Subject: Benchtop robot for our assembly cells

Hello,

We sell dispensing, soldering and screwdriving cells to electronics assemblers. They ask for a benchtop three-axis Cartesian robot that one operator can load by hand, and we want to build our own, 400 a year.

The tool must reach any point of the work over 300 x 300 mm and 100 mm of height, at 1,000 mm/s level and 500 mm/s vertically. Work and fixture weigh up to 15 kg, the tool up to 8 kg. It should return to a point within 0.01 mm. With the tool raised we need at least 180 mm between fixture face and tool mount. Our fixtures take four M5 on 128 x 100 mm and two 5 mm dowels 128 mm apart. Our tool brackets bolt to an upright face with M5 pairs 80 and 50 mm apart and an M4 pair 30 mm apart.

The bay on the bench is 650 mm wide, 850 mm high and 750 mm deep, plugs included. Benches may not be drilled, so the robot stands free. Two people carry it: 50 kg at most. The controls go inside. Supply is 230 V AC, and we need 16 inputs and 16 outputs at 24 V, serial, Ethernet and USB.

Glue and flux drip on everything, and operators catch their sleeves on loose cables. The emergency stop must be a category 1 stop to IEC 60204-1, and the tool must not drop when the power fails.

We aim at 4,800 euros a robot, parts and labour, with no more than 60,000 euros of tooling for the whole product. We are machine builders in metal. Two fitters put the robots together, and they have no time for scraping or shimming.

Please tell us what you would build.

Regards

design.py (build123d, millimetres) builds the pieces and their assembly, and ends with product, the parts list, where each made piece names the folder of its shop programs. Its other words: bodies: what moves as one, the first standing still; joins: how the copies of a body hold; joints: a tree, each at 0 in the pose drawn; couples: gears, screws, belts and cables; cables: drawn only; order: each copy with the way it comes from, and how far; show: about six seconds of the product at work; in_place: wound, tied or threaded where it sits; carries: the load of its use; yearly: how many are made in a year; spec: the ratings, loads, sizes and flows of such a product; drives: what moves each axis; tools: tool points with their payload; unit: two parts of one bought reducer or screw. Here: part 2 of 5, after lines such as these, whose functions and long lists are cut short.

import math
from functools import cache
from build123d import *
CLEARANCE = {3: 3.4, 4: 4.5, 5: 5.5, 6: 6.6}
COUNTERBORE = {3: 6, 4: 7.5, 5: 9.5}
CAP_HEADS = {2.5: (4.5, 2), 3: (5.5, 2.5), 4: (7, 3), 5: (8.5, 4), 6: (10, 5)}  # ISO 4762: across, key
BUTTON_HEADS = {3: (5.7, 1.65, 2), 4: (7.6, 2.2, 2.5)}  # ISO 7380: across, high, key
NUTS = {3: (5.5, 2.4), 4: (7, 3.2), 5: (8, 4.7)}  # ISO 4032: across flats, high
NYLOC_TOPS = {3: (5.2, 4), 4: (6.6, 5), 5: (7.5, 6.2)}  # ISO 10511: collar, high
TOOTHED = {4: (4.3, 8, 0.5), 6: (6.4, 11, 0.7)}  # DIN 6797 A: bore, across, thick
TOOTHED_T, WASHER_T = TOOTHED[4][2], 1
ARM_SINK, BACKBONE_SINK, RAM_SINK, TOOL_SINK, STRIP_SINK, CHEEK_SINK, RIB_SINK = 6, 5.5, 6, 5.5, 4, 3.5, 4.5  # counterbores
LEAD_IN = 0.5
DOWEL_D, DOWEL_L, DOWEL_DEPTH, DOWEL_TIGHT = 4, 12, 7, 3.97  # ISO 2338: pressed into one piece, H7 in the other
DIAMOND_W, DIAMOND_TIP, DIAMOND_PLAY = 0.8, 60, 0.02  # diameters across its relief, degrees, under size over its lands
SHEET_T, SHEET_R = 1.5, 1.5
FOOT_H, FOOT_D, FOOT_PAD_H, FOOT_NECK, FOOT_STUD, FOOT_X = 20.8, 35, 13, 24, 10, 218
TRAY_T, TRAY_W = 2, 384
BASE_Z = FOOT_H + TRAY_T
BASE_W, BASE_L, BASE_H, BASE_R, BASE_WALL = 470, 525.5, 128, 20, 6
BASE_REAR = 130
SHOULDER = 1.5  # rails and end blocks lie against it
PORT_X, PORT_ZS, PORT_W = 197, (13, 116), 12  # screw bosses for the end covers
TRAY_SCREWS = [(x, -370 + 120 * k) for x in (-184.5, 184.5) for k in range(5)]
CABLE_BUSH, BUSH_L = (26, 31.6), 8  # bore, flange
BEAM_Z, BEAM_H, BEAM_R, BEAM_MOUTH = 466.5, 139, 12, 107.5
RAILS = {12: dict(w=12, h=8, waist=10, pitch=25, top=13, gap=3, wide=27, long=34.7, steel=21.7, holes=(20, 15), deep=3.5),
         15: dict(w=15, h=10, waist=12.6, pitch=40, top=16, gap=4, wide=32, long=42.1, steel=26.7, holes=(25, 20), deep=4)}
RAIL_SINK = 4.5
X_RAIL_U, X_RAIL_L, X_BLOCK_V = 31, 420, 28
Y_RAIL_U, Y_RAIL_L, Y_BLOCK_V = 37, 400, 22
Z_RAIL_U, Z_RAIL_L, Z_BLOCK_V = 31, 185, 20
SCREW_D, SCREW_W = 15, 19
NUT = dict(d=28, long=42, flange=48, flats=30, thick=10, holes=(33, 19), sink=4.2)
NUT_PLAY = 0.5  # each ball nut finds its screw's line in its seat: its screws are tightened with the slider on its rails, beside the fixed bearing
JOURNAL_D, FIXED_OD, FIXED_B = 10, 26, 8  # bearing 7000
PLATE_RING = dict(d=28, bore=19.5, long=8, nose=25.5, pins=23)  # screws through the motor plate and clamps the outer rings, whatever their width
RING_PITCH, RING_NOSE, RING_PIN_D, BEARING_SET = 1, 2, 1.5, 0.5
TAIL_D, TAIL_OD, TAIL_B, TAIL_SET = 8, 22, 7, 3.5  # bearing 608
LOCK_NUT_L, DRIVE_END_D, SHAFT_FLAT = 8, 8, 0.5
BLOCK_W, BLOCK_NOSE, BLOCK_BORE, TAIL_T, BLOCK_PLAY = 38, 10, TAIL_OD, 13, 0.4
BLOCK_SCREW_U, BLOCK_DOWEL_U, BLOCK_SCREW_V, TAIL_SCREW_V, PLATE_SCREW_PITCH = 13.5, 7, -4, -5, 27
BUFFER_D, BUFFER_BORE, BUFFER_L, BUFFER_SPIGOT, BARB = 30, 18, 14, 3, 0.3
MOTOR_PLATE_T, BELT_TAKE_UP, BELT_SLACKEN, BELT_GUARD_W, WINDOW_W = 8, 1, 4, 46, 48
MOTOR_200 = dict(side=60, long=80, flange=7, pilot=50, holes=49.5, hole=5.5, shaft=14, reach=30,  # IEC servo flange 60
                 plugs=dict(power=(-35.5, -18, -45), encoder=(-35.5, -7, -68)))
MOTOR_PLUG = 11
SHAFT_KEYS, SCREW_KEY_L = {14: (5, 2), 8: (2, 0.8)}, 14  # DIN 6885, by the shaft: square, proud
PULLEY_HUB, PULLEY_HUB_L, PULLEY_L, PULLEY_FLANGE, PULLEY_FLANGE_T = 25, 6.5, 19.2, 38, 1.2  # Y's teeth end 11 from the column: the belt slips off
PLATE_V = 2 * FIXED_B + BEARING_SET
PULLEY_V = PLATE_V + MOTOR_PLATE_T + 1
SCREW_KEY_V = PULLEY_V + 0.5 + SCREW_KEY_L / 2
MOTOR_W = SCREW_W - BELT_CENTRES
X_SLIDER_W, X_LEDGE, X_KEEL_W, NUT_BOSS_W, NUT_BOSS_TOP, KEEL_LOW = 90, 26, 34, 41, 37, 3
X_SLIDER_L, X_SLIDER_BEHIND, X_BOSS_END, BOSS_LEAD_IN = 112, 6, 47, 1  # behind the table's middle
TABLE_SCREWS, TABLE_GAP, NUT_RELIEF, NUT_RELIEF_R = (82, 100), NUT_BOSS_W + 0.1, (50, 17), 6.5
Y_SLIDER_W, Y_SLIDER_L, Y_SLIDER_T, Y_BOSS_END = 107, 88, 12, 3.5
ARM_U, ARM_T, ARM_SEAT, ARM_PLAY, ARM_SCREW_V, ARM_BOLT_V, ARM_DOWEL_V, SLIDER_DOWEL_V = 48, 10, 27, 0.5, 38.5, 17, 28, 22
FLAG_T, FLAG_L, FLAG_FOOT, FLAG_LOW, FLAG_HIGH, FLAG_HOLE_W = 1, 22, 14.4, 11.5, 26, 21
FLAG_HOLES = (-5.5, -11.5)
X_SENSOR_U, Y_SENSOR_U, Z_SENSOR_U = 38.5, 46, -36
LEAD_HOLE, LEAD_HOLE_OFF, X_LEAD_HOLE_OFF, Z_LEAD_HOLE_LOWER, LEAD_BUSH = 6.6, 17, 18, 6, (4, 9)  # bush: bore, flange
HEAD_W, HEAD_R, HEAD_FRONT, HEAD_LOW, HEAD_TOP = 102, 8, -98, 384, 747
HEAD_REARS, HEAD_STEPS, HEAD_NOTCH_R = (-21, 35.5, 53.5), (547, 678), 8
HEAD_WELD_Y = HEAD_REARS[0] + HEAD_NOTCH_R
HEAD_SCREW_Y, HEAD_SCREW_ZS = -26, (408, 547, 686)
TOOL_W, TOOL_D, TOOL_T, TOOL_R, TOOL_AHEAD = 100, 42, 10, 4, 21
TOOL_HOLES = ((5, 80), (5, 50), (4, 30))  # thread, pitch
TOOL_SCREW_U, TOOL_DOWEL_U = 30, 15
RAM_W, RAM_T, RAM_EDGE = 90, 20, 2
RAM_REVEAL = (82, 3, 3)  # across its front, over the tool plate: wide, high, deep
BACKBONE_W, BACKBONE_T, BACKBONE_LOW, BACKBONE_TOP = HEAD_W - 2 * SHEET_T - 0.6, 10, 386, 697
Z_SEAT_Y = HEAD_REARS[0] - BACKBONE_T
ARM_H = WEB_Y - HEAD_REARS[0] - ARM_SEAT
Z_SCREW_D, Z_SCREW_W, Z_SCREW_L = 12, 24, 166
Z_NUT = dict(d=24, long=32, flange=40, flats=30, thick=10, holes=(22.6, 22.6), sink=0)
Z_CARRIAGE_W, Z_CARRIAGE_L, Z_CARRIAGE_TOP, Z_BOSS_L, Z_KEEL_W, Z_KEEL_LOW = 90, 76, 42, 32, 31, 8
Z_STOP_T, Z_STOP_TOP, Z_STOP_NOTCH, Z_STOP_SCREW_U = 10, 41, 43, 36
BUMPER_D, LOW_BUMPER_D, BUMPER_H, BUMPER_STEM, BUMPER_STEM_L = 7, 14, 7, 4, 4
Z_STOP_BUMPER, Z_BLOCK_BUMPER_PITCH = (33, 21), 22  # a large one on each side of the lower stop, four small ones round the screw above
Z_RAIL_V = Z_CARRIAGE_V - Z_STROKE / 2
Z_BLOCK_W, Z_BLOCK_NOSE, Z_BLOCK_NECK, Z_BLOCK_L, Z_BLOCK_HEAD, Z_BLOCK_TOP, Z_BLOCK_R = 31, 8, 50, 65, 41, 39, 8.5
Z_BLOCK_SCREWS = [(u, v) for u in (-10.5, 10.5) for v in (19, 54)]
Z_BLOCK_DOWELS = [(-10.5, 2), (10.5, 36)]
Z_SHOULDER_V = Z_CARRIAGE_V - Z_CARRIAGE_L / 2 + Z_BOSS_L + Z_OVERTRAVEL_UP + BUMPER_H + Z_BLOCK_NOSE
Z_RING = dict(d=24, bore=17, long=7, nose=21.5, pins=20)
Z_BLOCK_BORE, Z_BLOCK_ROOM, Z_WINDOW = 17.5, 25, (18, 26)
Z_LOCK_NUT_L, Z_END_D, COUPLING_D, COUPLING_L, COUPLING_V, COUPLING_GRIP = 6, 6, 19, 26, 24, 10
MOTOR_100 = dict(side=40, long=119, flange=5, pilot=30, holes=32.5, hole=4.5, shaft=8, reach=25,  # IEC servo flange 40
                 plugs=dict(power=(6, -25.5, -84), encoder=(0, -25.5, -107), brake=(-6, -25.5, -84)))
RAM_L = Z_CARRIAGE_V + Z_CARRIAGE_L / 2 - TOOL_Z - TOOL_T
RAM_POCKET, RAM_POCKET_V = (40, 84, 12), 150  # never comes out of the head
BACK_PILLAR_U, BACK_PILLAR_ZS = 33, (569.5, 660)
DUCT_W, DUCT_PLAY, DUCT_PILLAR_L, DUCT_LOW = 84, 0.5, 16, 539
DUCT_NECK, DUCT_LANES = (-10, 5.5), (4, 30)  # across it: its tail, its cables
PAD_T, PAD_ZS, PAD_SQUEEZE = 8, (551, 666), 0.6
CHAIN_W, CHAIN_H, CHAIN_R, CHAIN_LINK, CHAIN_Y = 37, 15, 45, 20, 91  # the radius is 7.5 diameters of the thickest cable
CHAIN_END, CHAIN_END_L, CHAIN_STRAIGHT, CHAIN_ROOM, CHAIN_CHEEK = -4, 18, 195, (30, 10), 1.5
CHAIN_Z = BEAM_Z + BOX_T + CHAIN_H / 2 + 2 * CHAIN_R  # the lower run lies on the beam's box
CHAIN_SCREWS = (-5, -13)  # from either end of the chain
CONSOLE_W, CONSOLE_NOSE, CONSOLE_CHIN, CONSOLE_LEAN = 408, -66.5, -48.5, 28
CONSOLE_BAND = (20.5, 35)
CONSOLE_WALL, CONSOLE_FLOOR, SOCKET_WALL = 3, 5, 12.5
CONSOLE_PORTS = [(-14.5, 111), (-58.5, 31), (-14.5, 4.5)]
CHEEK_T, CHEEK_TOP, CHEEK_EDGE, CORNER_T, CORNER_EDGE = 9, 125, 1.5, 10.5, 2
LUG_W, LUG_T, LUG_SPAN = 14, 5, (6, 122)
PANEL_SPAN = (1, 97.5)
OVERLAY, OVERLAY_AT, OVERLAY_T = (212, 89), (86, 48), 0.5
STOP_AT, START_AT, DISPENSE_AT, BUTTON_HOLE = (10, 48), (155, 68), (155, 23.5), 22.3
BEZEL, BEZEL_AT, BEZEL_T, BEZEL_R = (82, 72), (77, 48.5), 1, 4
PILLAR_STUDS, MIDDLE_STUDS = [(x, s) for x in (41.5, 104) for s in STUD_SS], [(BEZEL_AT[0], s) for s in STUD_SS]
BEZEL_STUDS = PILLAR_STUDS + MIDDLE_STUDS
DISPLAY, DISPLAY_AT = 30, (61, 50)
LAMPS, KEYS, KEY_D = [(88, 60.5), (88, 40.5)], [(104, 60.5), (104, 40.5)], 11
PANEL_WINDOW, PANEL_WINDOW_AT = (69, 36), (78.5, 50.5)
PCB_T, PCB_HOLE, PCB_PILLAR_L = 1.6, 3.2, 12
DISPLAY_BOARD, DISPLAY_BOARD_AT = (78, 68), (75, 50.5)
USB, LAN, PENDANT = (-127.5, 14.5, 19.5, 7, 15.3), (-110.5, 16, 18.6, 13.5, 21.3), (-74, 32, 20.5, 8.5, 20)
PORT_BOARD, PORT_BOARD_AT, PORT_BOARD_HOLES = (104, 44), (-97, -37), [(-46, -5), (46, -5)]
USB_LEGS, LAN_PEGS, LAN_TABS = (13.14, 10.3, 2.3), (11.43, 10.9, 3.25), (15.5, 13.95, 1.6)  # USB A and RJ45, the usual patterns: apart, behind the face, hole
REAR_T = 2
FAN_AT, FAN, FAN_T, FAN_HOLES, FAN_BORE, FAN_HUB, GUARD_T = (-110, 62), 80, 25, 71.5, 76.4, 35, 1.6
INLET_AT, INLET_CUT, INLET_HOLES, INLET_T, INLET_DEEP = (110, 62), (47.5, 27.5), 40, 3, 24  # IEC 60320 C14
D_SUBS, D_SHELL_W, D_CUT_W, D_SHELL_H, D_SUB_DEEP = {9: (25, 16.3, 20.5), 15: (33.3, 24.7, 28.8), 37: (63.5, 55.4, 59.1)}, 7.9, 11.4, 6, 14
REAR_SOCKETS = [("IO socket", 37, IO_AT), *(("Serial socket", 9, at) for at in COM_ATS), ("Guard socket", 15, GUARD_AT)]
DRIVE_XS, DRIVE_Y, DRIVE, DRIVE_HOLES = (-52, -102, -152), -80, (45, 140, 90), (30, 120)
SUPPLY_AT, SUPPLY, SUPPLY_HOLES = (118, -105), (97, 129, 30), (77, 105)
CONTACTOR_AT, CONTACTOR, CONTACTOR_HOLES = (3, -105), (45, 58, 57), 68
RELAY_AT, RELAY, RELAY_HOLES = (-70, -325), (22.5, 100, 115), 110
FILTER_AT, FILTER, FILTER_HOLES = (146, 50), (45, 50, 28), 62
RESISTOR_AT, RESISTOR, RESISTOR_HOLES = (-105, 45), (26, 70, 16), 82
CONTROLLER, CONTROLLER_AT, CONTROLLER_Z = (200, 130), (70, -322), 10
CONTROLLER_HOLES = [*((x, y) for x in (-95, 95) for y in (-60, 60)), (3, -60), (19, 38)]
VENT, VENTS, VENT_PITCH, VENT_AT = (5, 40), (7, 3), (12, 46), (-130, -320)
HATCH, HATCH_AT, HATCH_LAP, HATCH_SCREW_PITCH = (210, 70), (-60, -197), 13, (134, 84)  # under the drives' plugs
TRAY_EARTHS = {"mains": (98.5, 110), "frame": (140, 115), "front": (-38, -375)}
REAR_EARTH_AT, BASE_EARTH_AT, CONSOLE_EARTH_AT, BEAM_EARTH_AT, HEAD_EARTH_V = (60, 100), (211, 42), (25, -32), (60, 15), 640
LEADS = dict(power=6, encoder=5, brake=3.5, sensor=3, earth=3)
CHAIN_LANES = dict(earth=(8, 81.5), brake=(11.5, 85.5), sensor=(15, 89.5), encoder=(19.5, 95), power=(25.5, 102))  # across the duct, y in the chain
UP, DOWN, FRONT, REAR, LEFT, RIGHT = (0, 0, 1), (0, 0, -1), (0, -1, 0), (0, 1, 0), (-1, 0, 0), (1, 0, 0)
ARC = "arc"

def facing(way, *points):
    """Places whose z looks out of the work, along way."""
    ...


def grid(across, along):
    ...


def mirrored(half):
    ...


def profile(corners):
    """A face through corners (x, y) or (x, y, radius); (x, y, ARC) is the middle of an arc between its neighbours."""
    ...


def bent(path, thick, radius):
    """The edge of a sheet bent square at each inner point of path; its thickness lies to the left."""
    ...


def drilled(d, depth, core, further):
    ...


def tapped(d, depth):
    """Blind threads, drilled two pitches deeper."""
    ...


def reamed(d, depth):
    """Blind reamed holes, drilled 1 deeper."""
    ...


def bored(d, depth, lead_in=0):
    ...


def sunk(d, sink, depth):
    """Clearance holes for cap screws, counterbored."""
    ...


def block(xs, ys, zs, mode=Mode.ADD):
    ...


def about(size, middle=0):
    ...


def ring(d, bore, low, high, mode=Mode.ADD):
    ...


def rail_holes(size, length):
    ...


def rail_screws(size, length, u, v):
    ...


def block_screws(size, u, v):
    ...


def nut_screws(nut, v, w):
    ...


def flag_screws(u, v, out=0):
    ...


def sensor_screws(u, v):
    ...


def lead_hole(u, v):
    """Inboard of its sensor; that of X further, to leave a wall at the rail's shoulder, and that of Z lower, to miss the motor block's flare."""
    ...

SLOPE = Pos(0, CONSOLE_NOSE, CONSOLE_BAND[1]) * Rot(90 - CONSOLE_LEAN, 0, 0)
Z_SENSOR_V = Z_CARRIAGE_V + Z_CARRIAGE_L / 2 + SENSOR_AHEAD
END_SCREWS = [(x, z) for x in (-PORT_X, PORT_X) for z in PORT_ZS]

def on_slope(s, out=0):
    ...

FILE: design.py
def slope_at(z, out=0):
    lean = math.radians(CONSOLE_LEAN)
    return on_slope((z - CONSOLE_BAND[1] - out * math.sin(lean)) / math.cos(lean), out)


def console_section():
    (y0, z0), (y1, z1), (y2, z2) = CONSOLE_PORTS
    inside, boss, roof = -SHEET_T - CONSOLE_WALL, 4, BASE_H - 4
    return profile([
        (0, BASE_H), (*slope_at(BASE_H), 4), on_slope(PANEL_SPAN[1]), on_slope(PANEL_SPAN[1], -SHEET_T), on_slope(PANEL_SPAN[0], -SHEET_T), on_slope(PANEL_SPAN[0]),
        on_slope(0), (CONSOLE_NOSE, CONSOLE_BAND[0], 2), (CONSOLE_CHIN, 0, 2), (0, 0), (0, CONSOLE_FLOOR),
        (y2 + boss, CONSOLE_FLOOR, 0.8), (y2 + boss, z2 + boss, 2), (y2 - boss, z2 + boss, 2), (y2 - boss, CONSOLE_FLOOR, 0.8), (CONSOLE_CHIN - 0.4, CONSOLE_FLOOR, 2),
        (CONSOLE_NOSE + CONSOLE_WALL, CONSOLE_BAND[0] + 1, 2), (CONSOLE_NOSE + CONSOLE_WALL, z1 - boss, 1), (y1 + boss, z1 - boss, 3.5), (y1 + boss, z1 + boss, 3.5),
        (*slope_at(z1 + boss, inside), 0.8), (*slope_at(z0 - boss, inside), 1), (y0 + boss, z0 - boss, 3.5), (y0 + boss, z0 + boss, 3.5), (*slope_at(z0 + boss, inside), 0.8),
        (*slope_at(roof, inside), 2), (0, roof)])


def display_window():
    with BuildSketch() as window:
        with Locations(DISPLAY_BOARD_AT):
            RectangleRounded(DISPLAY_BOARD[0] + 2, DISPLAY_BOARD[1] + 2, 3.2)
    return window.sketch


def socket_window(x, wide, low, high, _):
    with BuildSketch() as window:
        with Locations((x, low + high / 2)):
            RectangleRounded(wide + 1, high + 1, 1.6)
    return window.sketch


@cache
def make_console():
    with BuildPart() as console:
        with BuildSketch(Plane.YZ):
            add(console_section())
        extrude(amount=CONSOLE_W / 2, both=True)
        with BuildSketch(Plane(SLOPE)):
            with Locations(STOP_AT, START_AT, DISPENSE_AT):
                Circle(BUTTON_HOLE / 2)
            add(display_window())
        extrude(amount=-SHEET_T - 2 * CONSOLE_WALL, mode=Mode.SUBTRACT)
        with BuildSketch(Plane.XZ.offset(-CONSOLE_NOSE)):
            add([socket_window(*socket) for socket in (USB, LAN, PENDANT)])
        extrude(amount=-SOCKET_WALL, mode=Mode.SUBTRACT)
        with Locations(facing(DOWN, *((PORT_BOARD_AT[0] + x, PORT_BOARD_AT[1] + y, 0) for x, y in PORT_BOARD_HOLES))):
            bored(CLEARANCE[3], CONSOLE_FLOOR)
        with Locations(facing(DOWN, (*CONSOLE_EARTH_AT, 0))):
            bored(CLEARANCE[4], CONSOLE_FLOOR)
        for way in (LEFT, RIGHT):
            with Locations(facing(way, *((way[0] * CONSOLE_W / 2, y, z) for y, z in CONSOLE_PORTS))):
                tapped(3, 9)
    return console.part


def cheek_outline():
    return [(0, CHEEK_TOP), slope_at(CHEEK_TOP), on_slope(0), (CONSOLE_NOSE, CONSOLE_BAND[0]), (CONSOLE_CHIN, 0), (0, 0)]


@cache
def make_right_corner_cap():
    wide = (BASE_W - CONSOLE_W) / 2
    with BuildPart() as cheek:
        with BuildSketch(Plane.YZ):
            add(profile(cheek_outline()))
        extrude(amount=CHEEK_T)
        chamfer([e for e in cheek.faces().sort_by(Axis.X)[-1].edges() if e.center().Y < -2 * CORNER_T and e.center().Z > 1], CHEEK_EDGE)
    with BuildPart() as cap:
        with BuildSketch(Plane.XZ):
            add(profile([(0, 0), (wide, 0), (wide, BASE_H, BASE_R), (0, BASE_H)]))
        extrude(amount=CORNER_T)
        chamfer([e for e in cap.faces().sort_by(Axis.Y)[0].edges() if e.center().X > 1 and e.center().Z > 1], CORNER_EDGE)
        add(cheek.part)
        block((-LUG_W, 0), (-LUG_T, 0), LUG_SPAN)
        with Locations(facing(REAR, *((PORT_X - CONSOLE_W / 2, 0, z) for z in PORT_ZS))):
            bored(CLEARANCE[4], LUG_T)
        with Locations(facing(RIGHT, *((CHEEK_T, y, z) for y, z in CONSOLE_PORTS))):
            sunk(3, CHEEK_SINK, CHEEK_T)
    return cap.part


@cache
def make_left_corner_cap():
    with BuildPart() as cap:
        mirror(make_right_corner_cap(), Plane.YZ)
    return cap.part


@cache
def make_front_panel():
    with BuildPart() as panel:
        with BuildSketch():
            with Locations((0, sum(PANEL_SPAN) / 2)):
                Rectangle(CONSOLE_W - 0.6, PANEL_SPAN[1] - PANEL_SPAN[0] - 0.6)
            with Locations(STOP_AT, START_AT, DISPENSE_AT):
                Circle(BUTTON_HOLE / 2, mode=Mode.SUBTRACT)
            with Locations(BEZEL_STUDS):
                Circle(CLEARANCE[3] / 2, mode=Mode.SUBTRACT)
            with Locations(PANEL_WINDOW_AT):
                RectangleRounded(*PANEL_WINDOW, 1, mode=Mode.SUBTRACT)
        extrude(amount=SHEET_T)
    return panel.part


@cache
def make_overlay():
    with BuildPart() as overlay:
        with BuildSketch():
            with Locations(OVERLAY_AT):
                SlotOverall(*OVERLAY)
            with Locations(STOP_AT, START_AT, DISPENSE_AT):
                Circle(BUTTON_HOLE / 2, mode=Mode.SUBTRACT)
            with Locations(BEZEL_AT):
                RectangleRounded(BEZEL[0] + 0.6, BEZEL[1] + 0.6, BEZEL_R + 0.3, mode=Mode.SUBTRACT)
        extrude(amount=OVERLAY_T)
    return overlay.part


@cache
def make_display_bezel():
    with BuildPart() as bezel:
        with BuildSketch():
            with Locations(BEZEL_AT):
                RectangleRounded(*BEZEL, BEZEL_R)
            with Locations(DISPLAY_AT):
                RectangleRounded(DISPLAY + 0.6, DISPLAY + 0.6, 2.3, mode=Mode.SUBTRACT)
            with Locations(LAMPS):
                Circle(1.8, mode=Mode.SUBTRACT)
            with Locations(KEYS):
                Circle(KEY_D / 2 + 0.4, mode=Mode.SUBTRACT)
            with Locations(BEZEL_STUDS):
                Circle(1.5, mode=Mode.SUBTRACT)
        extrude(amount=BEZEL_T)
    return bezel.part


def d_shell(long, wide):
    """The D of a D-sub that stands upright; its ends lean 10 degrees."""
    short = long - 2 * wide * math.tan(math.radians(10))
    return profile([(wide / 2, -long / 2, 2), (wide / 2, long / 2, 2), (-wide / 2, short / 2, 2), (-wide / 2, -short / 2, 2)])


@cache
def make_rear_panel():
    with BuildPart() as panel:
        with BuildSketch(Plane.XZ):
            add(profile(mirrored([(BASE_W / 2, 0, 1), (BASE_W / 2, BASE_H, BASE_R)])))
            with Locations(END_SCREWS + [(FAN_AT[0] + x, FAN_AT[1] + z) for x, z in grid(FAN_HOLES, FAN_HOLES)]):
                Circle(CLEARANCE[4] / 2, mode=Mode.SUBTRACT)
            with Locations(FAN_AT):
                Circle(FAN_BORE / 2, mode=Mode.SUBTRACT)
            with Locations(REAR_EARTH_AT):
                Circle(2, mode=Mode.SUBTRACT)
            with Locations(INLET_AT):
                RectangleRounded(*INLET_CUT, 2, mode=Mode.SUBTRACT)
            for at, holes in ((INLET_AT, INLET_HOLES), *((at, D_SUBS[ways][0]) for _, ways, at in REAR_SOCKETS)):
                with Locations([(at[0], z) for z in about(holes, at[1])]):
                    Circle(3.2 / 2, mode=Mode.SUBTRACT)
            for _, ways, at in REAR_SOCKETS:
                with Locations(at):
                    add(d_shell(D_SUBS[ways][2], D_CUT_W), mode=Mode.SUBTRACT)
        extrude(amount=-REAR_T)
    return panel.part


DRIVE_SCREWS = [(x + a, DRIVE_Y + b) for x in DRIVE_XS for a, b in grid(*DRIVE_HOLES)]
SUPPLY_SCREWS = [(SUPPLY_AT[0] + a, SUPPLY_AT[1] + b) for a, b in grid(*SUPPLY_HOLES)]
EAR_SCREWS = [(at[0], y) for at, holes in ((CONTACTOR_AT, CONTACTOR_HOLES), (RELAY_AT, RELAY_HOLES), (FILTER_AT, FILTER_HOLES), (RESISTOR_AT, RESISTOR_HOLES))
              for y in about(holes, at[1])]
HATCH_SCREWS = [(HATCH_AT[0] + x, HATCH_AT[1] + y) for x, y in grid(*HATCH_SCREW_PITCH)]
CONTROLLER_POSTS = [(CONTROLLER_AT[0] + x, CONTROLLER_AT[1] + y) for x, y in CONTROLLER_HOLES]


@cache
def make_tray():
    with BuildPart() as tray:
        with BuildSketch():
            with Locations((0, BASE_REAR - BASE_L / 2)):
                RectangleRounded(TRAY_W, BASE_L - 1, 3)
            for places, d in ((TRAY_SCREWS + DRIVE_SCREWS, CLEARANCE[4]), (SUPPLY_SCREWS, CLEARANCE[3]), (EAR_SCREWS + HATCH_SCREWS, 5.4), (CONTROLLER_POSTS, 4.2),
                              (list(TRAY_EARTHS.values()), 4)):
                with Locations(places):
                    Circle(d / 2, mode=Mode.SUBTRACT)
            with Locations(VENT_AT):
                with GridLocations(*VENT_PITCH, *VENTS):
                    SlotOverall(VENT[1], VENT[0], rotation=90, mode=Mode.SUBTRACT)
            with Locations(HATCH_AT):
                RectangleRounded(*HATCH, 10, mode=Mode.SUBTRACT)
        extrude(amount=TRAY_T)
    return tray.part


@cache
def make_hatch():
    with BuildPart() as hatch:
        with BuildSketch():
            RectangleRounded(*(size + 2 * HATCH_LAP for size in HATCH), 5)
            with Locations(grid(*HATCH_SCREW_PITCH)):
                Circle(CLEARANCE[4] / 2, mode=Mode.SUBTRACT)
        extrude(amount=TRAY_T)
    return hatch.part


def circuit_board(size, holes):
    with BuildPart() as board:
        with BuildSketch():
            Rectangle(*size)
            with Locations(holes):
                Circle(PCB_HOLE / 2, mode=Mode.SUBTRACT)
        extrude(amount=PCB_T)
    return board.part


DISPLAY_BOARD_HOLES = [(x - DISPLAY_BOARD_AT[0], s - DISPLAY_BOARD_AT[1]) for x, s in PILLAR_STUDS]


@cache
def make_controller_board():
    return circuit_board(CONTROLLER, CONTROLLER_HOLES)


@cache
def make_display_board():
    return circuit_board(DISPLAY_BOARD, DISPLAY_BOARD_HOLES)


@cache
def make_port_board():
    with BuildPart() as board:
        add(circuit_board(PORT_BOARD, PORT_BOARD_HOLES))
        for socket, (apart, behind, hole) in ((USB, USB_LEGS), (LAN, LAN_PEGS), (LAN, LAN_TABS)):
            with Locations(*((x - PORT_BOARD_AT[0], CONSOLE_NOSE + behind - PORT_BOARD_AT[1], PCB_T) for x in about(apart, socket[0]))):
                Hole(hole / 2)
    return board.part


# ---------------------------------------------------------------- head; heights count from the cover's lower edge

@cache
def make_head_cover():
    (y0, y1, y2), (z0, z1), side = HEAD_REARS, (z - HEAD_LOW for z in HEAD_STEPS), HEAD_W / 2
    with BuildPart() as cover:
        extrude(bent([(-side, y2), (-side, HEAD_FRONT), (side, HEAD_FRONT), (side, y2)], SHEET_T, HEAD_R - SHEET_T), HEAD_TOP - HEAD_LOW, dir=UP)
        with BuildSketch(Plane.YZ):
            add(profile([(y0, 0), (y0, z0, HEAD_NOTCH_R), (y1, z0), (y1, z1), (y2, z1), (y2, 0)]))
        extrude(amount=side, both=True, mode=Mode.SUBTRACT)
        block((-side, 0), (HEAD_WELD_Y, y2), (z0, HEAD_TOP), Mode.SUBTRACT)  # too deep a U for the brake: the left wing is welded on and dressed
        with Locations(head_screws()):
            bored(CLEARANCE[4], SHEET_T)
    return cover.part


@cache
def make_head_wing():
    (_, y1, y2), (z0, z1, top) = HEAD_REARS, (z - HEAD_LOW for z in (*HEAD_STEPS, HEAD_TOP))
    with BuildPart() as wing:
        with BuildSketch(Plane.YZ):
            add(profile([(HEAD_WELD_Y, z0), (y1, z0), (y1, z1), (y2, z1), (y2, top), (HEAD_WELD_Y, top)]))
        extrude(amount=SHEET_T)
    return wing.part


def head_screws():
    return [at for way in (LEFT, RIGHT) for at in facing(way, *((way[0] * HEAD_W / 2, HEAD_SCREW_Y, z - HEAD_LOW) for z in HEAD_SCREW_ZS))]


@cache
def make_head_top():
    with BuildPart() as top:
        extrude(profile(mirrored([(HEAD_W / 2 - SHEET_T, HEAD_REARS[2]), (HEAD_W / 2 - SHEET_T, HEAD_FRONT + SHEET_T, HEAD_R - SHEET_T)])), SHEET_T, dir=UP)
    return top.part


def back_screws(y):
    return facing(REAR, *((u, y, z - HEAD_LOW) for u in (-BACK_PILLAR_U, BACK_PILLAR_U) for z in BACK_PILLAR_ZS))


@cache
def make_head_back():
    (y0, y1, y2), (z0, z1) = HEAD_REARS, (z - HEAD_LOW for z in HEAD_STEPS)
    with BuildPart() as back:
        with BuildSketch(Plane.YZ):
            add(bent([(y0 + 0.5, z0), (y1, z0), (y1, z1), (y2, z1), (y2, HEAD_TOP - HEAD_LOW - SHEET_T - 0.5)], SHEET_T, SHEET_R))
        extrude(amount=HEAD_W / 2 - SHEET_T - 0.4, both=True)
        block(DUCT_LANES, (y1 + 7, y2), (z1, z1 + 8), Mode.SUBTRACT)  # the cables drop into the duct
        with Locations(back_screws(y1)):
            bored(CLEARANCE[4], SHEET_T)
    return back.part


@cache
def make_cable_duct():
    _, y1, y2 = HEAD_REARS
    z0, z1, low, tail = (z - HEAD_LOW for z in (*HEAD_STEPS, DUCT_LOW, CHAIN_Z + CHAIN_H / 2))
    side, lane = DUCT_W / 2, about(CHAIN_W, CHAIN_Y)
    with BuildPart() as duct:
        with BuildSketch(Plane.XY.offset(z0)):
            add(bent([(side, y1 + DUCT_PLAY), (side, y2), (-side, y2), (-side, y1 + DUCT_PLAY)], SHEET_T, SHEET_R))
        extrude(amount=z1 - z0 - DUCT_PLAY)
        block((DUCT_NECK[0], DUCT_LANES[1]), (y2 - SHEET_T, y2), (low, z0))  # covers the cables down to the beam
        with BuildSketch(Plane.YZ.offset(DUCT_NECK[0])):  # the tail that draws the chain
            add(bent([(y2 - SHEET_T, low), (y2 - SHEET_T, tail), (lane[1], tail)], SHEET_T, SHEET_R))
        extrude(amount=DUCT_NECK[1] - DUCT_NECK[0])
        block((CHAIN_END - CHAIN_END_L, DUCT_NECK[0]), lane, (tail, tail + SHEET_T))
        with Locations([(CHAIN_END + at, CHAIN_Y, tail + SHEET_T) for at in CHAIN_SCREWS]):
            bored(CLEARANCE[3], SHEET_T)
        with Locations(back_screws(y2)):
            bored(CLEARANCE[4], SHEET_T)
    return duct.part


@cache
def make_cable_pad():
    """The duct's screws squeeze it onto the cables, which keeps them off the beam and off the sheet's edges."""
    wall = HEAD_REARS[2] - SHEET_T
    with BuildPart() as pad:
        block(about(DUCT_W - 2 * SHEET_T - 1), (HEAD_REARS[1], wall + PAD_SQUEEZE), (0, PAD_T))
        for lead, (u, _) in CHAIN_LANES.items():
            block(about(LEADS[lead] + 2, u), (wall - 0.9 * LEADS[lead], wall + PAD_SQUEEZE), (0, PAD_T), Mode.SUBTRACT)
    return pad.part


@cache
def make_tool_plate():
    front = -TOOL_AHEAD
    with BuildPart() as plate:
        with BuildSketch():
            with Locations((0, front + TOOL_D / 2)):
                RectangleRounded(TOOL_W, TOOL_D, TOOL_R)
        extrude(amount=TOOL_T)
        for d, pitch in TOOL_HOLES:
            with Locations(facing(FRONT, *((u, front, TOOL_T / 2) for u in about(pitch)))):
                tapped(d, 12)
        with Locations(facing(DOWN, *((u, 0, 0) for u in (-TOOL_SCREW_U, TOOL_SCREW_U)))):
            sunk(5, TOOL_SINK, TOOL_T)
        with Locations([(u, 0, TOOL_T) for u in (-TOOL_DOWEL_U, TOOL_DOWEL_U)]):
            bored(DOWEL_D, TOOL_T, LEAD_IN)
    return plate.part


def ram_reveal():
    wide, high, _ = RAM_REVEAL
    return profile(mirrored([(wide / 2, -2 * high), (wide / 2, high, 2.5)]))


@cache
def make_ram():
    middle = RAM_L - Z_CARRIAGE_L / 2
    with BuildPart() as ram:
        block(about(RAM_W), (0, RAM_L), (0, RAM_T))
        chamfer(ram.edges().filter_by(Axis.Y).group_by(Axis.Z)[-1], RAM_EDGE)
        with BuildSketch(Plane.XY.offset(RAM_T)):
            add(ram_reveal())
        extrude(amount=-RAM_REVEAL[2], mode=Mode.SUBTRACT)
        with BuildSketch():
            with Locations((0, RAM_POCKET_V)):
                RectangleRounded(*RAM_POCKET[:2], 8)
        extrude(amount=RAM_POCKET[2], mode=Mode.SUBTRACT)
        with Locations([(u, middle + v, RAM_T) for u, v in grid(2 * Z_RAIL_U, 2 * Z_BLOCK_V)]):
            sunk(5, RAM_SINK, RAM_T)
        with Locations(facing(DOWN, *((u, middle, 0) for u in (-Z_RAIL_U, Z_RAIL_U)))):
            reamed(DOWEL_D, DOWEL_DEPTH)
        with Locations(facing(FRONT, *((u, 0, RAM_T / 2) for u in (-TOOL_SCREW_U, TOOL_SCREW_U)))):
            tapped(5, 13)
        with Locations(facing(FRONT, *((u, 0, RAM_T / 2) for u in (-TOOL_DOWEL_U, TOOL_DOWEL_U)))):
            reamed(DOWEL_TIGHT, DOWEL_DEPTH)
    return ram.part


# ---------------------------------------------------------------- X and Y drives, in their axes' frames

def bumper_seat():
    add(drilled(BUMPER_STEM, BUMPER_STEM_L + 1, BUMPER_STEM, 0), mode=Mode.SUBTRACT)


def nut_seat(nut, v, w, depth):
    with Locations(facing(FRONT, (0, v, w))):
        bored(nut["d"] + NUT_PLAY, depth, LEAD_IN)
    with Locations(nut_screws(nut, v, w)):
        tapped(4, 7.5)


def carriage_holes(size, u, v, top):
    """Counterbored so that an M3 x 10 takes all but 0.5 of a guide block's thread."""
    rail = RAILS[size]
    with Locations([(a, b, top) for a, b in block_screws(size, u, v)]):
        sunk(3, top - block_seat(size), top - rail["top"])


def block_seat(size):
    return RAILS[size]["top"] + 10 - RAILS[size]["deep"] + 0.5

def block_notch(start, long):
    """The buffer and the bearing block run into it."""
    with BuildPart() as notch:
        with BuildSketch():
            with Locations((0, start + long / 2)):
                RectangleRounded(NUT_BOSS_W, long, 3)
        extrude(amount=NUT_BOSS_TOP)
    add(notch.part, mode=Mode.SUBTRACT)


@cache
def make_x_slider():
    under, end = RAILS[12]["top"], -X_SLIDER_L / 2
    with BuildPart() as slider:
        block(about(X_SLIDER_W), about(X_SLIDER_L), (under, X_LEDGE))
        block(about(NUT_BOSS_W), (end, X_BOSS_END), (X_LEDGE, NUT_BOSS_TOP - 0.5))
        chamfer(slider.edges().filter_by(Axis.Y).group_by(Axis.Z)[-1], BOSS_LEAD_IN)
        with BuildSketch(Plane.XY.offset(KEEL_LOW)):
            add(profile(mirrored([(NUT_BOSS_W / 2, end), (NUT_BOSS_W / 2, end + NUT["thick"]), (X_KEEL_W / 2, end + NUT["thick"], 3), (X_KEEL_W / 2, X_BOSS_END)])))
        extrude(amount=under - KEEL_LOW)
        block_notch(X_BOSS_END, X_SLIDER_L)
        nut_seat(NUT, end, SCREW_W, NUT["long"] - NUT["thick"] + 2)
        with Locations(facing(FRONT, (0, end, SCREW_W))):
            bored(SCREW_D + 2, X_SLIDER_L)
        carriage_holes(12, X_RAIL_U, X_BLOCK_V, NUT_BOSS_TOP)
        with Locations([(u, v, X_LEDGE) for u, v in grid(*TABLE_SCREWS)]):
            bored(CLEARANCE[4], X_LEDGE - under)
        with Locations(flag_screws(X_SENSOR_U, end)):
            tapped(3, 6)
    return slider.part


@cache
def make_y_slider():
    under, end = RAILS[15]["top"], -Y_SLIDER_L / 2
    with BuildPart() as slider:
        block(about(Y_SLIDER_W), about(Y_SLIDER_L), (under, ARM_SEAT))
        block(about(2 * (ARM_U - ARM_PLAY) - ARM_T), about(Y_SLIDER_L), (under, under + Y_SLIDER_T))
        block(about(NUT_BOSS_W), (end, Y_BOSS_END), (KEEL_LOW, NUT_BOSS_TOP))
        block_notch(Y_BOSS_END, Y_SLIDER_L)
        nut_seat(NUT, end, SCREW_W, NUT["long"] - NUT["thick"] + 2)
        with Locations(facing(FRONT, (0, end, SCREW_W))):
            bored(SCREW_D + 2, Y_SLIDER_L)
        carriage_holes(15, Y_RAIL_U, Y_BLOCK_V, NUT_BOSS_TOP)
        with Locations([(u, v, ARM_SEAT) for u in (-ARM_U, ARM_U) for v in (-ARM_SCREW_V, 0, ARM_SCREW_V)]):
            bored(4, ARM_SEAT - under)
        with Locations([(u, v, ARM_SEAT) for u, v in grid(2 * ARM_U, 2 * SLIDER_DOWEL_V)]):
            reamed(DOWEL_TIGHT, DOWEL_DEPTH)
        with Locations(flag_screws(Y_SENSOR_U, end)):
            tapped(3, 6)
    return slider.part


@cache
def make_y_arm():
    """Both are dowelled to the slider; only the upper one carries dowels for the backbone."""
    with BuildPart() as arm:
        block(about(ARM_T), about(Y_SLIDER_L), (0, ARM_H))
        with Locations([(0, v, ARM_H) for v in (-ARM_SCREW_V, 0, ARM_SCREW_V)]):
            sunk(4, ARM_SINK, ARM_H)
        with Locations([(0, v, ARM_H) for v in (-ARM_BOLT_V, ARM_BOLT_V)]):
            tapped(5, 12)
        with Locations([(0, v, ARM_H) for v in (-ARM_DOWEL_V, ARM_DOWEL_V)]):
            reamed(DOWEL_TIGHT, DOWEL_DEPTH)
        with Locations(facing(DOWN, *((0, v, 0) for v in (-SLIDER_DOWEL_V, SLIDER_DOWEL_V)))):
            reamed(DOWEL_D, DOWEL_DEPTH - 1)
    return arm.part


def end_block(span, screw_v):
    block(about(BLOCK_W), span, (0, 2 * SCREW_W))
    with Locations(facing(DOWN, *((u, screw_v, 0) for u in (-BLOCK_SCREW_U, BLOCK_SCREW_U)))):
        tapped(5, 9.5)
    with Locations(facing(DOWN, *((u, screw_v, 0) for u in (-BLOCK_DOWEL_U, BLOCK_DOWEL_U)))):  # the dowels take a buffer's blow
        reamed(DOWEL_TIGHT, DOWEL_L / 2)


def plate_screws(v):
    return facing(REAR, *((u, v, SCREW_W + w) for u, w in grid(PLATE_SCREW_PITCH, PLATE_SCREW_PITCH)))


def motor_bolts(way, v):
    return facing(way, *((u, v, MOTOR_W + w) for u, w in grid(MOTOR_200["holes"], MOTOR_200["holes"])))


@cache
def make_bearing_block():
    with BuildPart() as housing:
        end_block((-BLOCK_NOSE, PLATE_V), BLOCK_SCREW_V)
        with Locations(facing(REAR, (0, PLATE_V, SCREW_W))):
            bored(FIXED_OD, PLATE_V, LEAD_IN)
            bored(BLOCK_BORE, PLATE_V + BLOCK_NOSE)
        with Locations(plate_screws(PLATE_V)):
            tapped(4, 9.5)
    return housing.part


@cache
def make_tail_block():
    with BuildPart() as housing:
        end_block((-TAIL_T, 0), TAIL_SCREW_V)
        with Locations(facing(REAR, (0, 0, SCREW_W))):
            bored(TAIL_OD, TAIL_T, LEAD_IN)
    return housing.part


@cache
def make_motor_plate():
    """Carries the ring that clamps the bearings in their block, and the motor in slots that tension the belt."""
    half, holes = MOTOR_200["side"] / 2, MOTOR_200["holes"]
    knee, slot = MOTOR_W + half + BELT_SLACKEN, BELT_TAKE_UP + BELT_SLACKEN
    with BuildPart() as plate:
        with BuildSketch(Plane.XZ):
            add(profile(mirrored([(BLOCK_W / 2, 2 * SCREW_W, 2), (BLOCK_W / 2, knee, 5), (half, knee, 2), (half, MOTOR_W - half - BELT_TAKE_UP, 4)])))
            with Locations((0, SCREW_W)):
                Circle(PLATE_RING["d"] / 2, mode=Mode.SUBTRACT)
                with Locations(grid(PLATE_SCREW_PITCH, PLATE_SCREW_PITCH)):
                    Circle(CLEARANCE[4] / 2, mode=Mode.SUBTRACT)
            with Locations((0, MOTOR_W - BELT_TAKE_UP + slot / 2)):
                SlotCenterToCenter(slot, MOTOR_200["pilot"], rotation=90, mode=Mode.SUBTRACT)
                with Locations(grid(holes, holes)):
                    SlotCenterToCenter(slot, CLEARANCE[5], rotation=90, mode=Mode.SUBTRACT)
        extrude(amount=-MOTOR_PLATE_T)
    return plate.part


@cache
def make_belt_guard():
    """Keeps a finger that passes a slot from where the belt runs onto the screw's pulley."""
    side, long = BELT_GUARD_W / 2, PULLEY_V + PULLEY_L - PLATE_V - MOTOR_PLATE_T
    with BuildPart() as guard:
        extrude(bent([(-side, long), (-side, 0), (side, 0), (side, long)], SHEET_T, SHEET_R), 2 * SCREW_W, dir=UP)
        with Locations(facing(REAR, (0, SHEET_T, SCREW_W))):
            bored(PLATE_RING["d"] + 1, SHEET_T)
        with Locations(plate_screws(SHEET_T)):
            bored(CLEARANCE[4], SHEET_T)
    return guard.part


@cache
def make_sensor_flag():
    with BuildPart() as flag:
        with BuildSketch(Plane.XY.offset(FLAG_LOW)):
            add(bent([(FLAG_T / 2, -FLAG_L), (FLAG_T / 2, 0), (-FLAG_FOOT, 0)], FLAG_T, FLAG_T))
        extrude(amount=FLAG_HIGH - FLAG_LOW)
        with Locations(facing(FRONT, *((u, -FLAG_T, FLAG_HOLE_W) for u in FLAG_HOLES))):
            bored(PCB_HOLE, FLAG_T)
    return flag.part


# ---------------------------------------------------------------- Z drive, in its axis's frame

ARM_BOLTS = [(u, BEAM_Z + v) for u, v in grid(2 * ARM_BOLT_V, 2 * ARM_U)]
ARM_DOWELS = [(u, BEAM_Z + ARM_U) for u in (-ARM_DOWEL_V, ARM_DOWEL_V)]
Z_STOP_SCREWS = [(u, BACKBONE_LOW + Z_STOP_T / 2) for u in (-Z_STOP_SCREW_U, Z_STOP_SCREW_U)]
BACK_PILLARS = [(u, v) for u in (-BACK_PILLAR_U, BACK_PILLAR_U) for v in BACK_PILLAR_ZS]
HEAD_EARTH_AT = (CHAIN_LANES["earth"][0], HEAD_EARTH_V)
RAM_SCREWS = grid(2 * Z_RAIL_U, 2 * Z_BLOCK_V)


@cache
def make_backbone():
    whole, lane = BACKBONE_T + SHOULDER, Z_RAIL_U - RAILS[12]["w"] / 2
    with BuildPart() as backbone:
        block(about(BACKBONE_W), (BACKBONE_LOW, BACKBONE_TOP), (-BACKBONE_T, 0))
        with BuildSketch():
            add(profile(mirrored([(BACKBONE_W / 2, BACKBONE_LOW), (BACKBONE_W / 2, BACKBONE_LOW + Z_STOP_T), (lane, BACKBONE_LOW + Z_STOP_T, 5), (lane, BACKBONE_TOP)])))
        extrude(amount=SHOULDER)
        with Locations((0, 0, SHOULDER)):
            with Locations(rail_screws(12, Z_RAIL_L, Z_RAIL_U, Z_RAIL_V) + sensor_screws(Z_SENSOR_U, Z_SENSOR_V)):
                bored(3, whole)
            with Locations([*BACK_PILLARS, HEAD_EARTH_AT]):
                bored(4, whole)
            with Locations(Z_STOP_SCREWS + [(u, Z_SHOULDER_V + v) for u, v in Z_BLOCK_SCREWS]):
                bored(CLEARANCE[4], whole)
            with Locations([(u, Z_SHOULDER_V + v) for u, v in Z_BLOCK_DOWELS]):
                bored(DOWEL_D, whole, LEAD_IN)
            with Locations(ARM_BOLTS):
                sunk(5, BACKBONE_SINK, whole)
            with Locations(lead_hole(Z_SENSOR_U, Z_SENSOR_V)):
                bored(LEAD_HOLE, whole)
        with Locations(facing(DOWN, *((u, v, -BACKBONE_T) for u, v in ARM_DOWELS))):
            reamed(DOWEL_D, DOWEL_DEPTH - 1)
        for way in (LEFT, RIGHT):
            with Locations(facing(way, *((way[0] * BACKBONE_W / 2, v, Z_SEAT_Y - HEAD_SCREW_Y) for v in HEAD_SCREW_ZS))):
                tapped(4, 8)
    return backbone.part


@cache
def make_z_carriage():
    under, end = RAILS[12]["top"], -Z_CARRIAGE_L / 2
    with BuildPart() as carriage:
        block(about(Z_CARRIAGE_W), about(Z_CARRIAGE_L), (under, Z_CARRIAGE_TOP))
        block(about(Z_KEEL_W), (end, end + Z_BOSS_L), (Z_KEEL_LOW, under))
        with BuildSketch():  # the motor block runs into this notch
            with Locations((0, Z_BOSS_L)):
                RectangleRounded(Z_BLOCK_W + 2, Z_CARRIAGE_L, 5.5)
        extrude(amount=Z_CARRIAGE_TOP, mode=Mode.SUBTRACT)
        nut_seat(Z_NUT, end, Z_SCREW_W, Z_BOSS_L + 1)
        carriage_holes(12, Z_RAIL_U, Z_BLOCK_V, Z_CARRIAGE_TOP)
        with Locations([(u, v, Z_CARRIAGE_TOP) for u, v in RAM_SCREWS]):
            tapped(5, 13)
        with Locations([(u, 0, Z_CARRIAGE_TOP) for u in (-Z_RAIL_U, Z_RAIL_U)]):
            reamed(DOWEL_TIGHT, DOWEL_DEPTH)
        with Locations(flag_screws(Z_SENSOR_U, -end)):
            tapped(3, 6)
    return carriage.part


Z_NOSE_BUMPERS = facing(FRONT, *((u, -Z_BLOCK_NOSE, Z_SCREW_W + w) for u, w in grid(Z_BLOCK_BUMPER_PITCH, Z_BLOCK_BUMPER_PITCH)))
Z_LOW_BUMPERS = facing(REAR, *((side * Z_STOP_BUMPER[0], Z_STOP_T, Z_STOP_BUMPER[1]) for side in (-1, 1)))


def z_motor_screws(v):
    return facing(REAR, *((u, v, Z_SCREW_W + w) for u, w in grid(MOTOR_100["holes"], MOTOR_100["holes"])))


@cache
def make_z_motor_block():
    bearings = 2 * TAIL_B
    with BuildPart() as housing:
        block(about(Z_BLOCK_HEAD), (-Z_BLOCK_NOSE, Z_BLOCK_NECK), (SHOULDER, Z_BLOCK_TOP))
        block(about(Z_BLOCK_HEAD), (Z_BLOCK_NECK, Z_BLOCK_L), (SHOULDER, Z_SCREW_W + Z_BLOCK_HEAD / 2))
        with BuildSketch():  # the carriage runs past its flanks
            with Locations([(u, 0) for u in about(2 * Z_BLOCK_W)]):
                RectangleRounded(Z_BLOCK_W, 2 * Z_BLOCK_NECK, Z_BLOCK_R)
        extrude(amount=Z_BLOCK_TOP, mode=Mode.SUBTRACT)
        with Locations(facing(REAR, (0, Z_BLOCK_L, Z_SCREW_W))):
            bored(MOTOR_100["pilot"], 3.5, LEAD_IN)
            bored(Z_BLOCK_ROOM, Z_BLOCK_L - bearings - Z_RING["long"] - 1)
            bored(Z_RING["d"], Z_BLOCK_L - bearings - RING_NOSE + 0.5)
            bored(Z_RING["d"] - RING_PITCH, Z_BLOCK_L - bearings + 0.5)
            bored(TAIL_OD, Z_BLOCK_L)
            bored(Z_BLOCK_BORE, Z_BLOCK_L + Z_BLOCK_NOSE)
        with BuildSketch(Plane.XY.offset(Z_SCREW_W)):  # the key reaches the coupling here
            with Locations((0, COUPLING_V + COUPLING_L / 2)):
                RectangleRounded(*Z_WINDOW, 3)
        extrude(amount=Z_BLOCK_HEAD / 2, mode=Mode.SUBTRACT)
        with Locations(z_motor_screws(Z_BLOCK_L)):
            tapped(4, 8.5)
        with Locations(facing(DOWN, *((u, v, SHOULDER) for u, v in Z_BLOCK_SCREWS))):
            tapped(4, 9.6)
        with Locations(facing(DOWN, *((u, v, SHOULDER) for u, v in Z_BLOCK_DOWELS))):
            reamed(DOWEL_TIGHT, DOWEL_DEPTH)
        with Locations(Z_NOSE_BUMPERS):
            bumper_seat()
    return housing.part


def threaded_ring(size):
    with BuildPart() as nut:
        ring(size["d"], size["bore"], RING_NOSE, size["long"])
        chamfer(nut.edges().filter_by(GeomType.CIRCLE).group_by(SortBy.RADIUS)[-1], LEAD_IN)
        ring(size["nose"], size["bore"], 0, RING_NOSE)
        with Locations([(x, 0, size["long"]) for x in about(size["pins"])]):  # for a pin spanner
            add(drilled(RING_PIN_D, 3, RING_PIN_D, 0), mode=Mode.SUBTRACT)
    return nut.part


@cache
def make_bearing_ring():
    return threaded_ring(Z_RING)


@cache
def make_plate_ring():
    return threaded_ring(PLATE_RING)


@cache
def make_z_stop():
    """Its floor shuts the head's underside behind the ram, against fingers and falling grease."""
    with BuildPart() as stop:
        with BuildSketch(Plane.XZ.offset(-Z_STOP_T)):
            add(profile(mirrored([(Z_CARRIAGE_W / 2, SHOULDER), (Z_CARRIAGE_W / 2, Z_STOP_TOP, 2)])))
        extrude(amount=Z_STOP_T + BACKBONE_LOW - HEAD_LOW)
        with BuildSketch(Plane.XZ):  # the nut comes down into this pocket
            with Locations((0, Z_KEEL_LOW - 1)):
                RectangleRounded(Z_STOP_NOTCH, 2 * Z_STOP_TOP, 5, align=(Align.CENTER, Align.MIN))
        extrude(amount=-Z_STOP_T, mode=Mode.SUBTRACT)
        with Locations(facing(DOWN, *((u, Z_STOP_T / 2, SHOULDER) for u, _ in Z_STOP_SCREWS))):
            tapped(4, 10)
        with Locations(Z_LOW_BUMPERS):
            bumper_seat()
    return stop.part


# ---------------------------------------------------------------- bought: fasteners

def hexagon(flats, low, high, mode=Mode.ADD):
    with BuildPart() as prism:
        with BuildSketch(Plane.XY.offset(low)):
            RegularPolygon(flats / 2, 6, major_radius=False)
        extrude(amount=high - low)
    add(prism.part, mode=mode)


def turned(*corners):
    """A solid about z through corners (radius, z)."""
    with BuildPart() as solid:
        with BuildSketch(Plane.XZ):
            add(profile(list(corners)))
        revolve(axis=Axis.Z)
    return solid.part


def shank(d, length):
    return [(0, -length), (d * 0.38, -length), (d / 2, d * 0.12 - length)]


@cache
def make_cap_screw(d, length):
    head, key = CAP_HEADS[d]
    with BuildPart() as screw:
        add(turned(*shank(d, length), (d / 2, 0), (head / 2, 0), (head / 2, 0.9 * d), (head / 2 - 0.1 * d, d), (0, d)))
        hexagon(key, 0.45 * d, d, Mode.SUBTRACT)
    return screw.part


@cache
def make_button_screw(d, length):
    head, high, key = BUTTON_HEADS[d]
    with BuildPart() as screw:
        add(turned(*shank(d, length), (d / 2, 0), (head / 2, 0), (head / 2, 0.15 * high), (0.37 * head, 0.68 * high, ARC), (0.21 * head, high), (0, high)))
        hexagon(key, 0.4 * high, high, Mode.SUBTRACT)
    return screw.part


@cache
def make_inlet_screw():
    with BuildPart() as screw:
        add(turned(*shank(3, 10), (1.5, -1.86), (3.36, 0), (0, 0)))
        hexagon(2, -1.1, 0, Mode.SUBTRACT)
    return screw.part


@cache
def make_set_screw(length):
    with BuildPart() as screw:
        add(turned(*shank(4, length), (2, 0), (0, 0)))
        hexagon(2, -2, 0, Mode.SUBTRACT)
    return screw.part


def hex_nut(flats, high, d):
    with BuildPart() as nut:
        hexagon(flats, 0, high)
        corner = 0.1 * flats
        add(turned((d / 2, 0), (flats / 2, 0), (flats / 2 + corner, corner / 2), (flats / 2 + corner, high - corner / 2), (flats / 2, high), (d / 2, high)), mode=Mode.INTERSECT)
    return nut.part


@cache
def make_nut(d):
    return hex_nut(*NUTS[d], d)


@cache
def make_nyloc_nut(d):
    collar, high = NYLOC_TOPS[d]
    with BuildPart() as nut:
        add(make_nut(d))
        add(turned((d / 2, NUTS[d][1]), (collar / 2, NUTS[d][1]), (0.425 * collar, high), (d / 2, high)))
    return nut.part


@cache
def make_bolt(d, length):
    with BuildPart() as bolt:
        add(hex_nut(NUTS[d][0], 0.7 * d, d))
        add(turned(*shank(d, length), (d / 2, 0.7 * d), (0, 0.7 * d)))
    return bolt.part


@cache
def make_toothed_washer(d):
    bore, across, thick = TOOTHED[d]
    with BuildPart() as washer:
        ring(across, bore, 0, thick)
        with PolarLocations(across / 2, 8):
            Box(2, 1, 2 * thick, mode=Mode.SUBTRACT)
    return washer.part


@cache
def make_washer():
    return turned((2.65, 0), (5, 0), (5, WASHER_T), (2.65, WASHER_T))


@cache
def make_dowel(d, length):
    r, lead = d / 2, d / 10
    return turned((0, 0), (r - lead, 0), (r, lead), (r, length - lead), (r - lead, length), (0, length))


@cache
def make_diamond_pin(d, length):
    """Its outer half is relieved to two lands, which face along y."""
    side = DIAMOND_W * d / 2
    tip = side / math.tan(math.radians(DIAMOND_TIP / 2))
    with BuildPart() as pin:
        add(make_dowel(d, length))
        with BuildSketch(Plane.XY.offset(length / 2)):
            Circle(d)
            add(profile(mirrored([(0, -tip), (side, 0), (0, tip)])), mode=Mode.SUBTRACT)
        extrude(amount=length / 2, mode=Mode.SUBTRACT)
        ring(2 * d, d - DIAMOND_PLAY, length / 2, length, Mode.SUBTRACT)
    return pin.part


@cache
def make_parallel_key():
    wide, _ = SHAFT_KEYS[DRIVE_END_D]
    with BuildPart() as key:
        with BuildSketch():
            SlotOverall(SCREW_KEY_L, wide)
        extrude(amount=wide)
    return key.part


@cache
def make_pillar(d, length, stud=0):
    """Hexagon standoff, with a stud or tapped through."""
    with BuildPart() as pillar:
        hexagon(NUTS[d][0], 0, length)
        if stud:
            add(turned(*shank(d, stud), (d / 2, 0), (0, 0)))
        with Locations((0, 0, length)):
            bored(d, 2 * d + 2 if stud else length)
    return pillar.part


@cache
def make_stud(d, length):
    return turned((0, 0), (d / 2, 0), (d / 2, length - 0.12 * d), (0.38 * d, length), (0, length))


@cache
def make_clinch_nut():
    return turned((2, -0.9), (2.7, -0.9), (2.7, 0), (3.95, 0), (3.95, 2), (2, 2))


@cache
def make_clinch_standoff():
    return turned((1.5, 0), (2.1, 0), (2.1, TRAY_T + CONTROLLER_Z), (1.5, TRAY_T + CONTROLLER_Z))


@cache
def make_circlip():
    with BuildPart() as clip:
        with BuildSketch():
            with Locations((0, 0.3)):
                Circle(5)
            with Locations((0, -4.6)):
                RectangleRounded(6.6, 3.6, 0.8)
            Circle(3.8, mode=Mode.SUBTRACT)
            Rectangle(1.8, 8, align=(Align.CENTER, Align.MAX), mode=Mode.SUBTRACT)
            with Locations((-2.1, -5.2), (2.1, -5.2)):
                Circle(0.6, mode=Mode.SUBTRACT)
        extrude(amount=0.8)
    return clip.part


@cache
def make_foot():
    neck = BASE_Z - FOOT_PAD_H
    return turned((0, -BASE_Z), (FOOT_D / 2, -BASE_Z, 1.5), (FOOT_D / 2, -neck, 1), (FOOT_NECK / 2, -neck), (FOOT_NECK / 2, 0), (4, 0), (4, FOOT_STUD - 1), (3, FOOT_STUD), (0, FOOT_STUD))


# ---------------------------------------------------------------- bought: guides and drives

def rail_bar(size, length, play=0):
    rail = RAILS[size]
    side, waist, high = rail["w"] / 2 + play, rail["waist"] / 2 + play, rail["h"]
    with BuildPart() as bar:
        with BuildSketch(Plane.XZ):
            add(profile(mirrored([(side, 0), (side, 0.45 * high), (waist, 0.58 * high), (waist, 0.68 * high), (side, 0.8 * high), (side, high + play - 0.4), (side - 0.4, high + play)])))
        extrude(amount=length / 2, both=True)
    return bar.part


@cache
def make_rail(size, length):
    with BuildPart() as rail:
        add(rail_bar(size, length))
        with Locations([(0, v, RAILS[size]["h"]) for v in rail_holes(size, length)]):
            CounterBoreHole(1.75, COUNTERBORE[3] / 2, RAIL_SINK)
    return rail.part


@cache
def make_guide_block(size):
    rail = RAILS[size]
    with BuildPart() as carriage:
        block(about(rail["wide"]), about(rail["steel"]), (rail["gap"], rail["top"]))
        block(about(rail["wide"] - 0.8), about(rail["long"]), (rail["gap"], rail["top"] - 0.5))  # end caps and wipers
        add(rail_bar(size, rail["long"], 0.03), mode=Mode.SUBTRACT)
        with Locations([(u, v, rail["top"]) for u, v in grid(*rail["holes"])]):
            bored(3, rail["deep"])
    return carriage.part


SCREW_KEY, = facing(RIGHT, (DRIVE_END_D / 2 + SHAFT_KEYS[DRIVE_END_D][1] - SHAFT_KEYS[DRIVE_END_D][0], 0, SCREW_KEY_V))


@cache
def make_ball_screw(length):
    """15 x 20 along z, from its shoulder at the fixed bearings down to the tail block. The pulley stops on the step behind the lock nut."""
    thread, tail, end, drive = SCREW_D / 2, TAIL_D / 2, PULLEY_V + PULLEY_L - PULLEY_FLANGE_T, PULLEY_V
    seat = -length - TAIL_SET
    groove = seat - TAIL_B
    with BuildPart() as screw:
        add(turned((0, groove - 2), (tail - 0.4, groove - 2), (tail, groove - 1.6), (tail, groove - 0.9), (3.8, groove - 0.9), (3.8, groove), (tail, groove), (tail, seat),
                   (5.75, seat), (5.75, 1 - length), (thread, 2.75 - length), (thread, -0.5), (thread - 0.5, 0), (JOURNAL_D / 2, 0), (JOURNAL_D / 2, drive - 0.5),
                   (JOURNAL_D / 2 - 0.5, drive), (DRIVE_END_D / 2, drive), (DRIVE_END_D / 2, end - 0.5), (DRIVE_END_D / 2 - 0.5, end), (0, end)))
        block(about(DRIVE_END_D), (SHAFT_FLAT - DRIVE_END_D / 2, -DRIVE_END_D), (PULLEY_V, end), Mode.SUBTRACT)
        add(SCREW_KEY * make_parallel_key(), mode=Mode.SUBTRACT)
    return screw.part


@cache
def make_z_ball_screw():
    thread, journal, drive, end = Z_SCREW_D / 2, TAIL_D / 2, 2 * TAIL_B + Z_LOCK_NUT_L + 1, COUPLING_V + COUPLING_GRIP
    return turned((0, -Z_SCREW_L), (thread - 1, -Z_SCREW_L), (thread, 1 - Z_SCREW_L), (thread, 0), (journal, 0), (journal, drive - 0.5), (journal - 0.5, drive),
                  (Z_END_D / 2, drive), (Z_END_D / 2, end - 0.5), (Z_END_D / 2 - 0.5, end), (0, end))


def ball_nut(nut, screw):
    body, top = nut["d"] / 2 - 0.02, nut["long"] - nut["thick"]
    with BuildPart() as flanged:
        add(turned((screw / 2 + 0.05, -nut["thick"]), (nut["flange"] / 2, -nut["thick"]), (nut["flange"] / 2, 0), (body, 0), (body, top - 0.8), (body - 0.8, top), (screw / 2 + 0.05, top)))
        Box(nut["flange"], nut["flats"], 2 * nut["long"], mode=Mode.INTERSECT)
        with Locations(grid(*nut["holes"])):
            bored(CLEARANCE[4], nut["thick"])
        if nut["sink"]:  # the buffer meets the flange, not the screws' heads
            with Locations(facing(DOWN, *((x, y, -nut["thick"]) for x, y in grid(*nut["holes"])))):
                bored(COUNTERBORE[4], nut["sink"])
    return flanged.part


@cache
def make_ball_nut():
    return ball_nut(NUT, SCREW_D)


@cache
def make_z_ball_nut():
    return ball_nut(Z_NUT, Z_SCREW_D)


@cache
def make_inner_ring(bore, d, wide):
    land = bore / 2 + 0.16 * (d - bore)
    return turned((bore / 2, 0), (land, 0), (land, wide), (bore / 2, wide))


@cache
def make_outer_ring(bore, d, wide):
    land, seal = bore / 2 + 0.16 * (d - bore) + 0.05, d / 2 - 0.12 * (d - bore)
    return turned((land, 0.3), (seal, 0.3), (seal, 0), (d / 2 - 0.3, 0), (d / 2, 0.3), (d / 2, wide - 0.3), (d / 2 - 0.3, wide), (seal, wide), (seal, wide - 0.3), (land, wide - 0.3))


@cache
def make_lock_nut(d, high):
    with BuildPart() as nut:
        ring(1.45 * d, d, 0, 1)
        ring(1.8 * d, d, 1, high)
        Box(1.6 * d, 2 * d, 2 * high, mode=Mode.INTERSECT)
    return nut.part


@cache
def make_bumper(d):
    stem, neck = BUMPER_STEM / 2, -BUMPER_STEM_L / 2
    return turned((0, -BUMPER_STEM_L), (stem - BARB, -BUMPER_STEM_L), (stem + BARB, neck), (stem, neck), (stem, 0), (d / 2, 0), (d / 2, BUMPER_H, 1), (0, BUMPER_H))


@cache
def make_buffer():
    bore, seat, neck = BUFFER_BORE / 2, BLOCK_BORE / 2, -BUFFER_SPIGOT / 2
    return turned((bore, -BUFFER_SPIGOT), (seat - BARB, -BUFFER_SPIGOT), (seat + BARB, neck), (seat, neck), (seat, 0), (BUFFER_D / 2, 0), (BUFFER_D / 2, BUFFER_L, 1), (bore, BUFFER_L))


@cache
def make_cable_bush(hole, bore, flange):
    ribs = [(hole / 2 + BARB * (k % 2), -BUSH_L * k / 4) for k in range(5)]
    return turned((bore / 2, 1.5, 0.5), (flange / 2, 1.5, 0.5), (flange / 2, 0), *ribs, (bore / 2, -BUSH_L, 0.5))


def servo_case(motor):
    side, long, flange = motor["side"], motor["long"], motor["flange"]
    corners, well = grid(motor["holes"], motor["holes"]), 2 * motor["hole"] + 0.5
    with BuildPart() as case:
        with BuildSketch():
            RectangleRounded(side, side, side / 15)
        extrude(amount=-long)
        with BuildSketch(Plane.XY.offset(-flange)):  # room for the screws and nuts
            with Locations([(x + math.copysign(side / 2 - well / 2, x), y + math.copysign(side / 2 - well / 2, y)) for x, y in corners]):
                RectangleRounded(side, side, well / 2)
        extrude(amount=-long, mode=Mode.SUBTRACT)
        with BuildSketch(Plane.XY.offset(22 - long)):  # seam of the encoder's cap
            Rectangle(side, side)
            Rectangle(side - 1, side - 1, mode=Mode.SUBTRACT)
        extrude(amount=1, mode=Mode.SUBTRACT)
        ring(motor["pilot"] - 0.04, 0, 0, 3)
        ring(motor["shaft"] + 0.1, 0, -long / 2, 3, Mode.SUBTRACT)
        with Locations(corners):
            bored(motor["hole"], flange)
        with Locations(list(motor["plugs"].values())):
            Box(MOTOR_PLUG, MOTOR_PLUG, MOTOR_PLUG)
    return case.part


def servo_shaft(motor):
    r, inside = motor["shaft"] / 2, 0.05 - motor["long"] / 2
    return turned((0, inside), (r, inside), (r, motor["reach"] - 0.5), (r - 0.5, motor["reach"]), (0, motor["reach"]))


@cache
def make_motor():
    return servo_case(MOTOR_200)
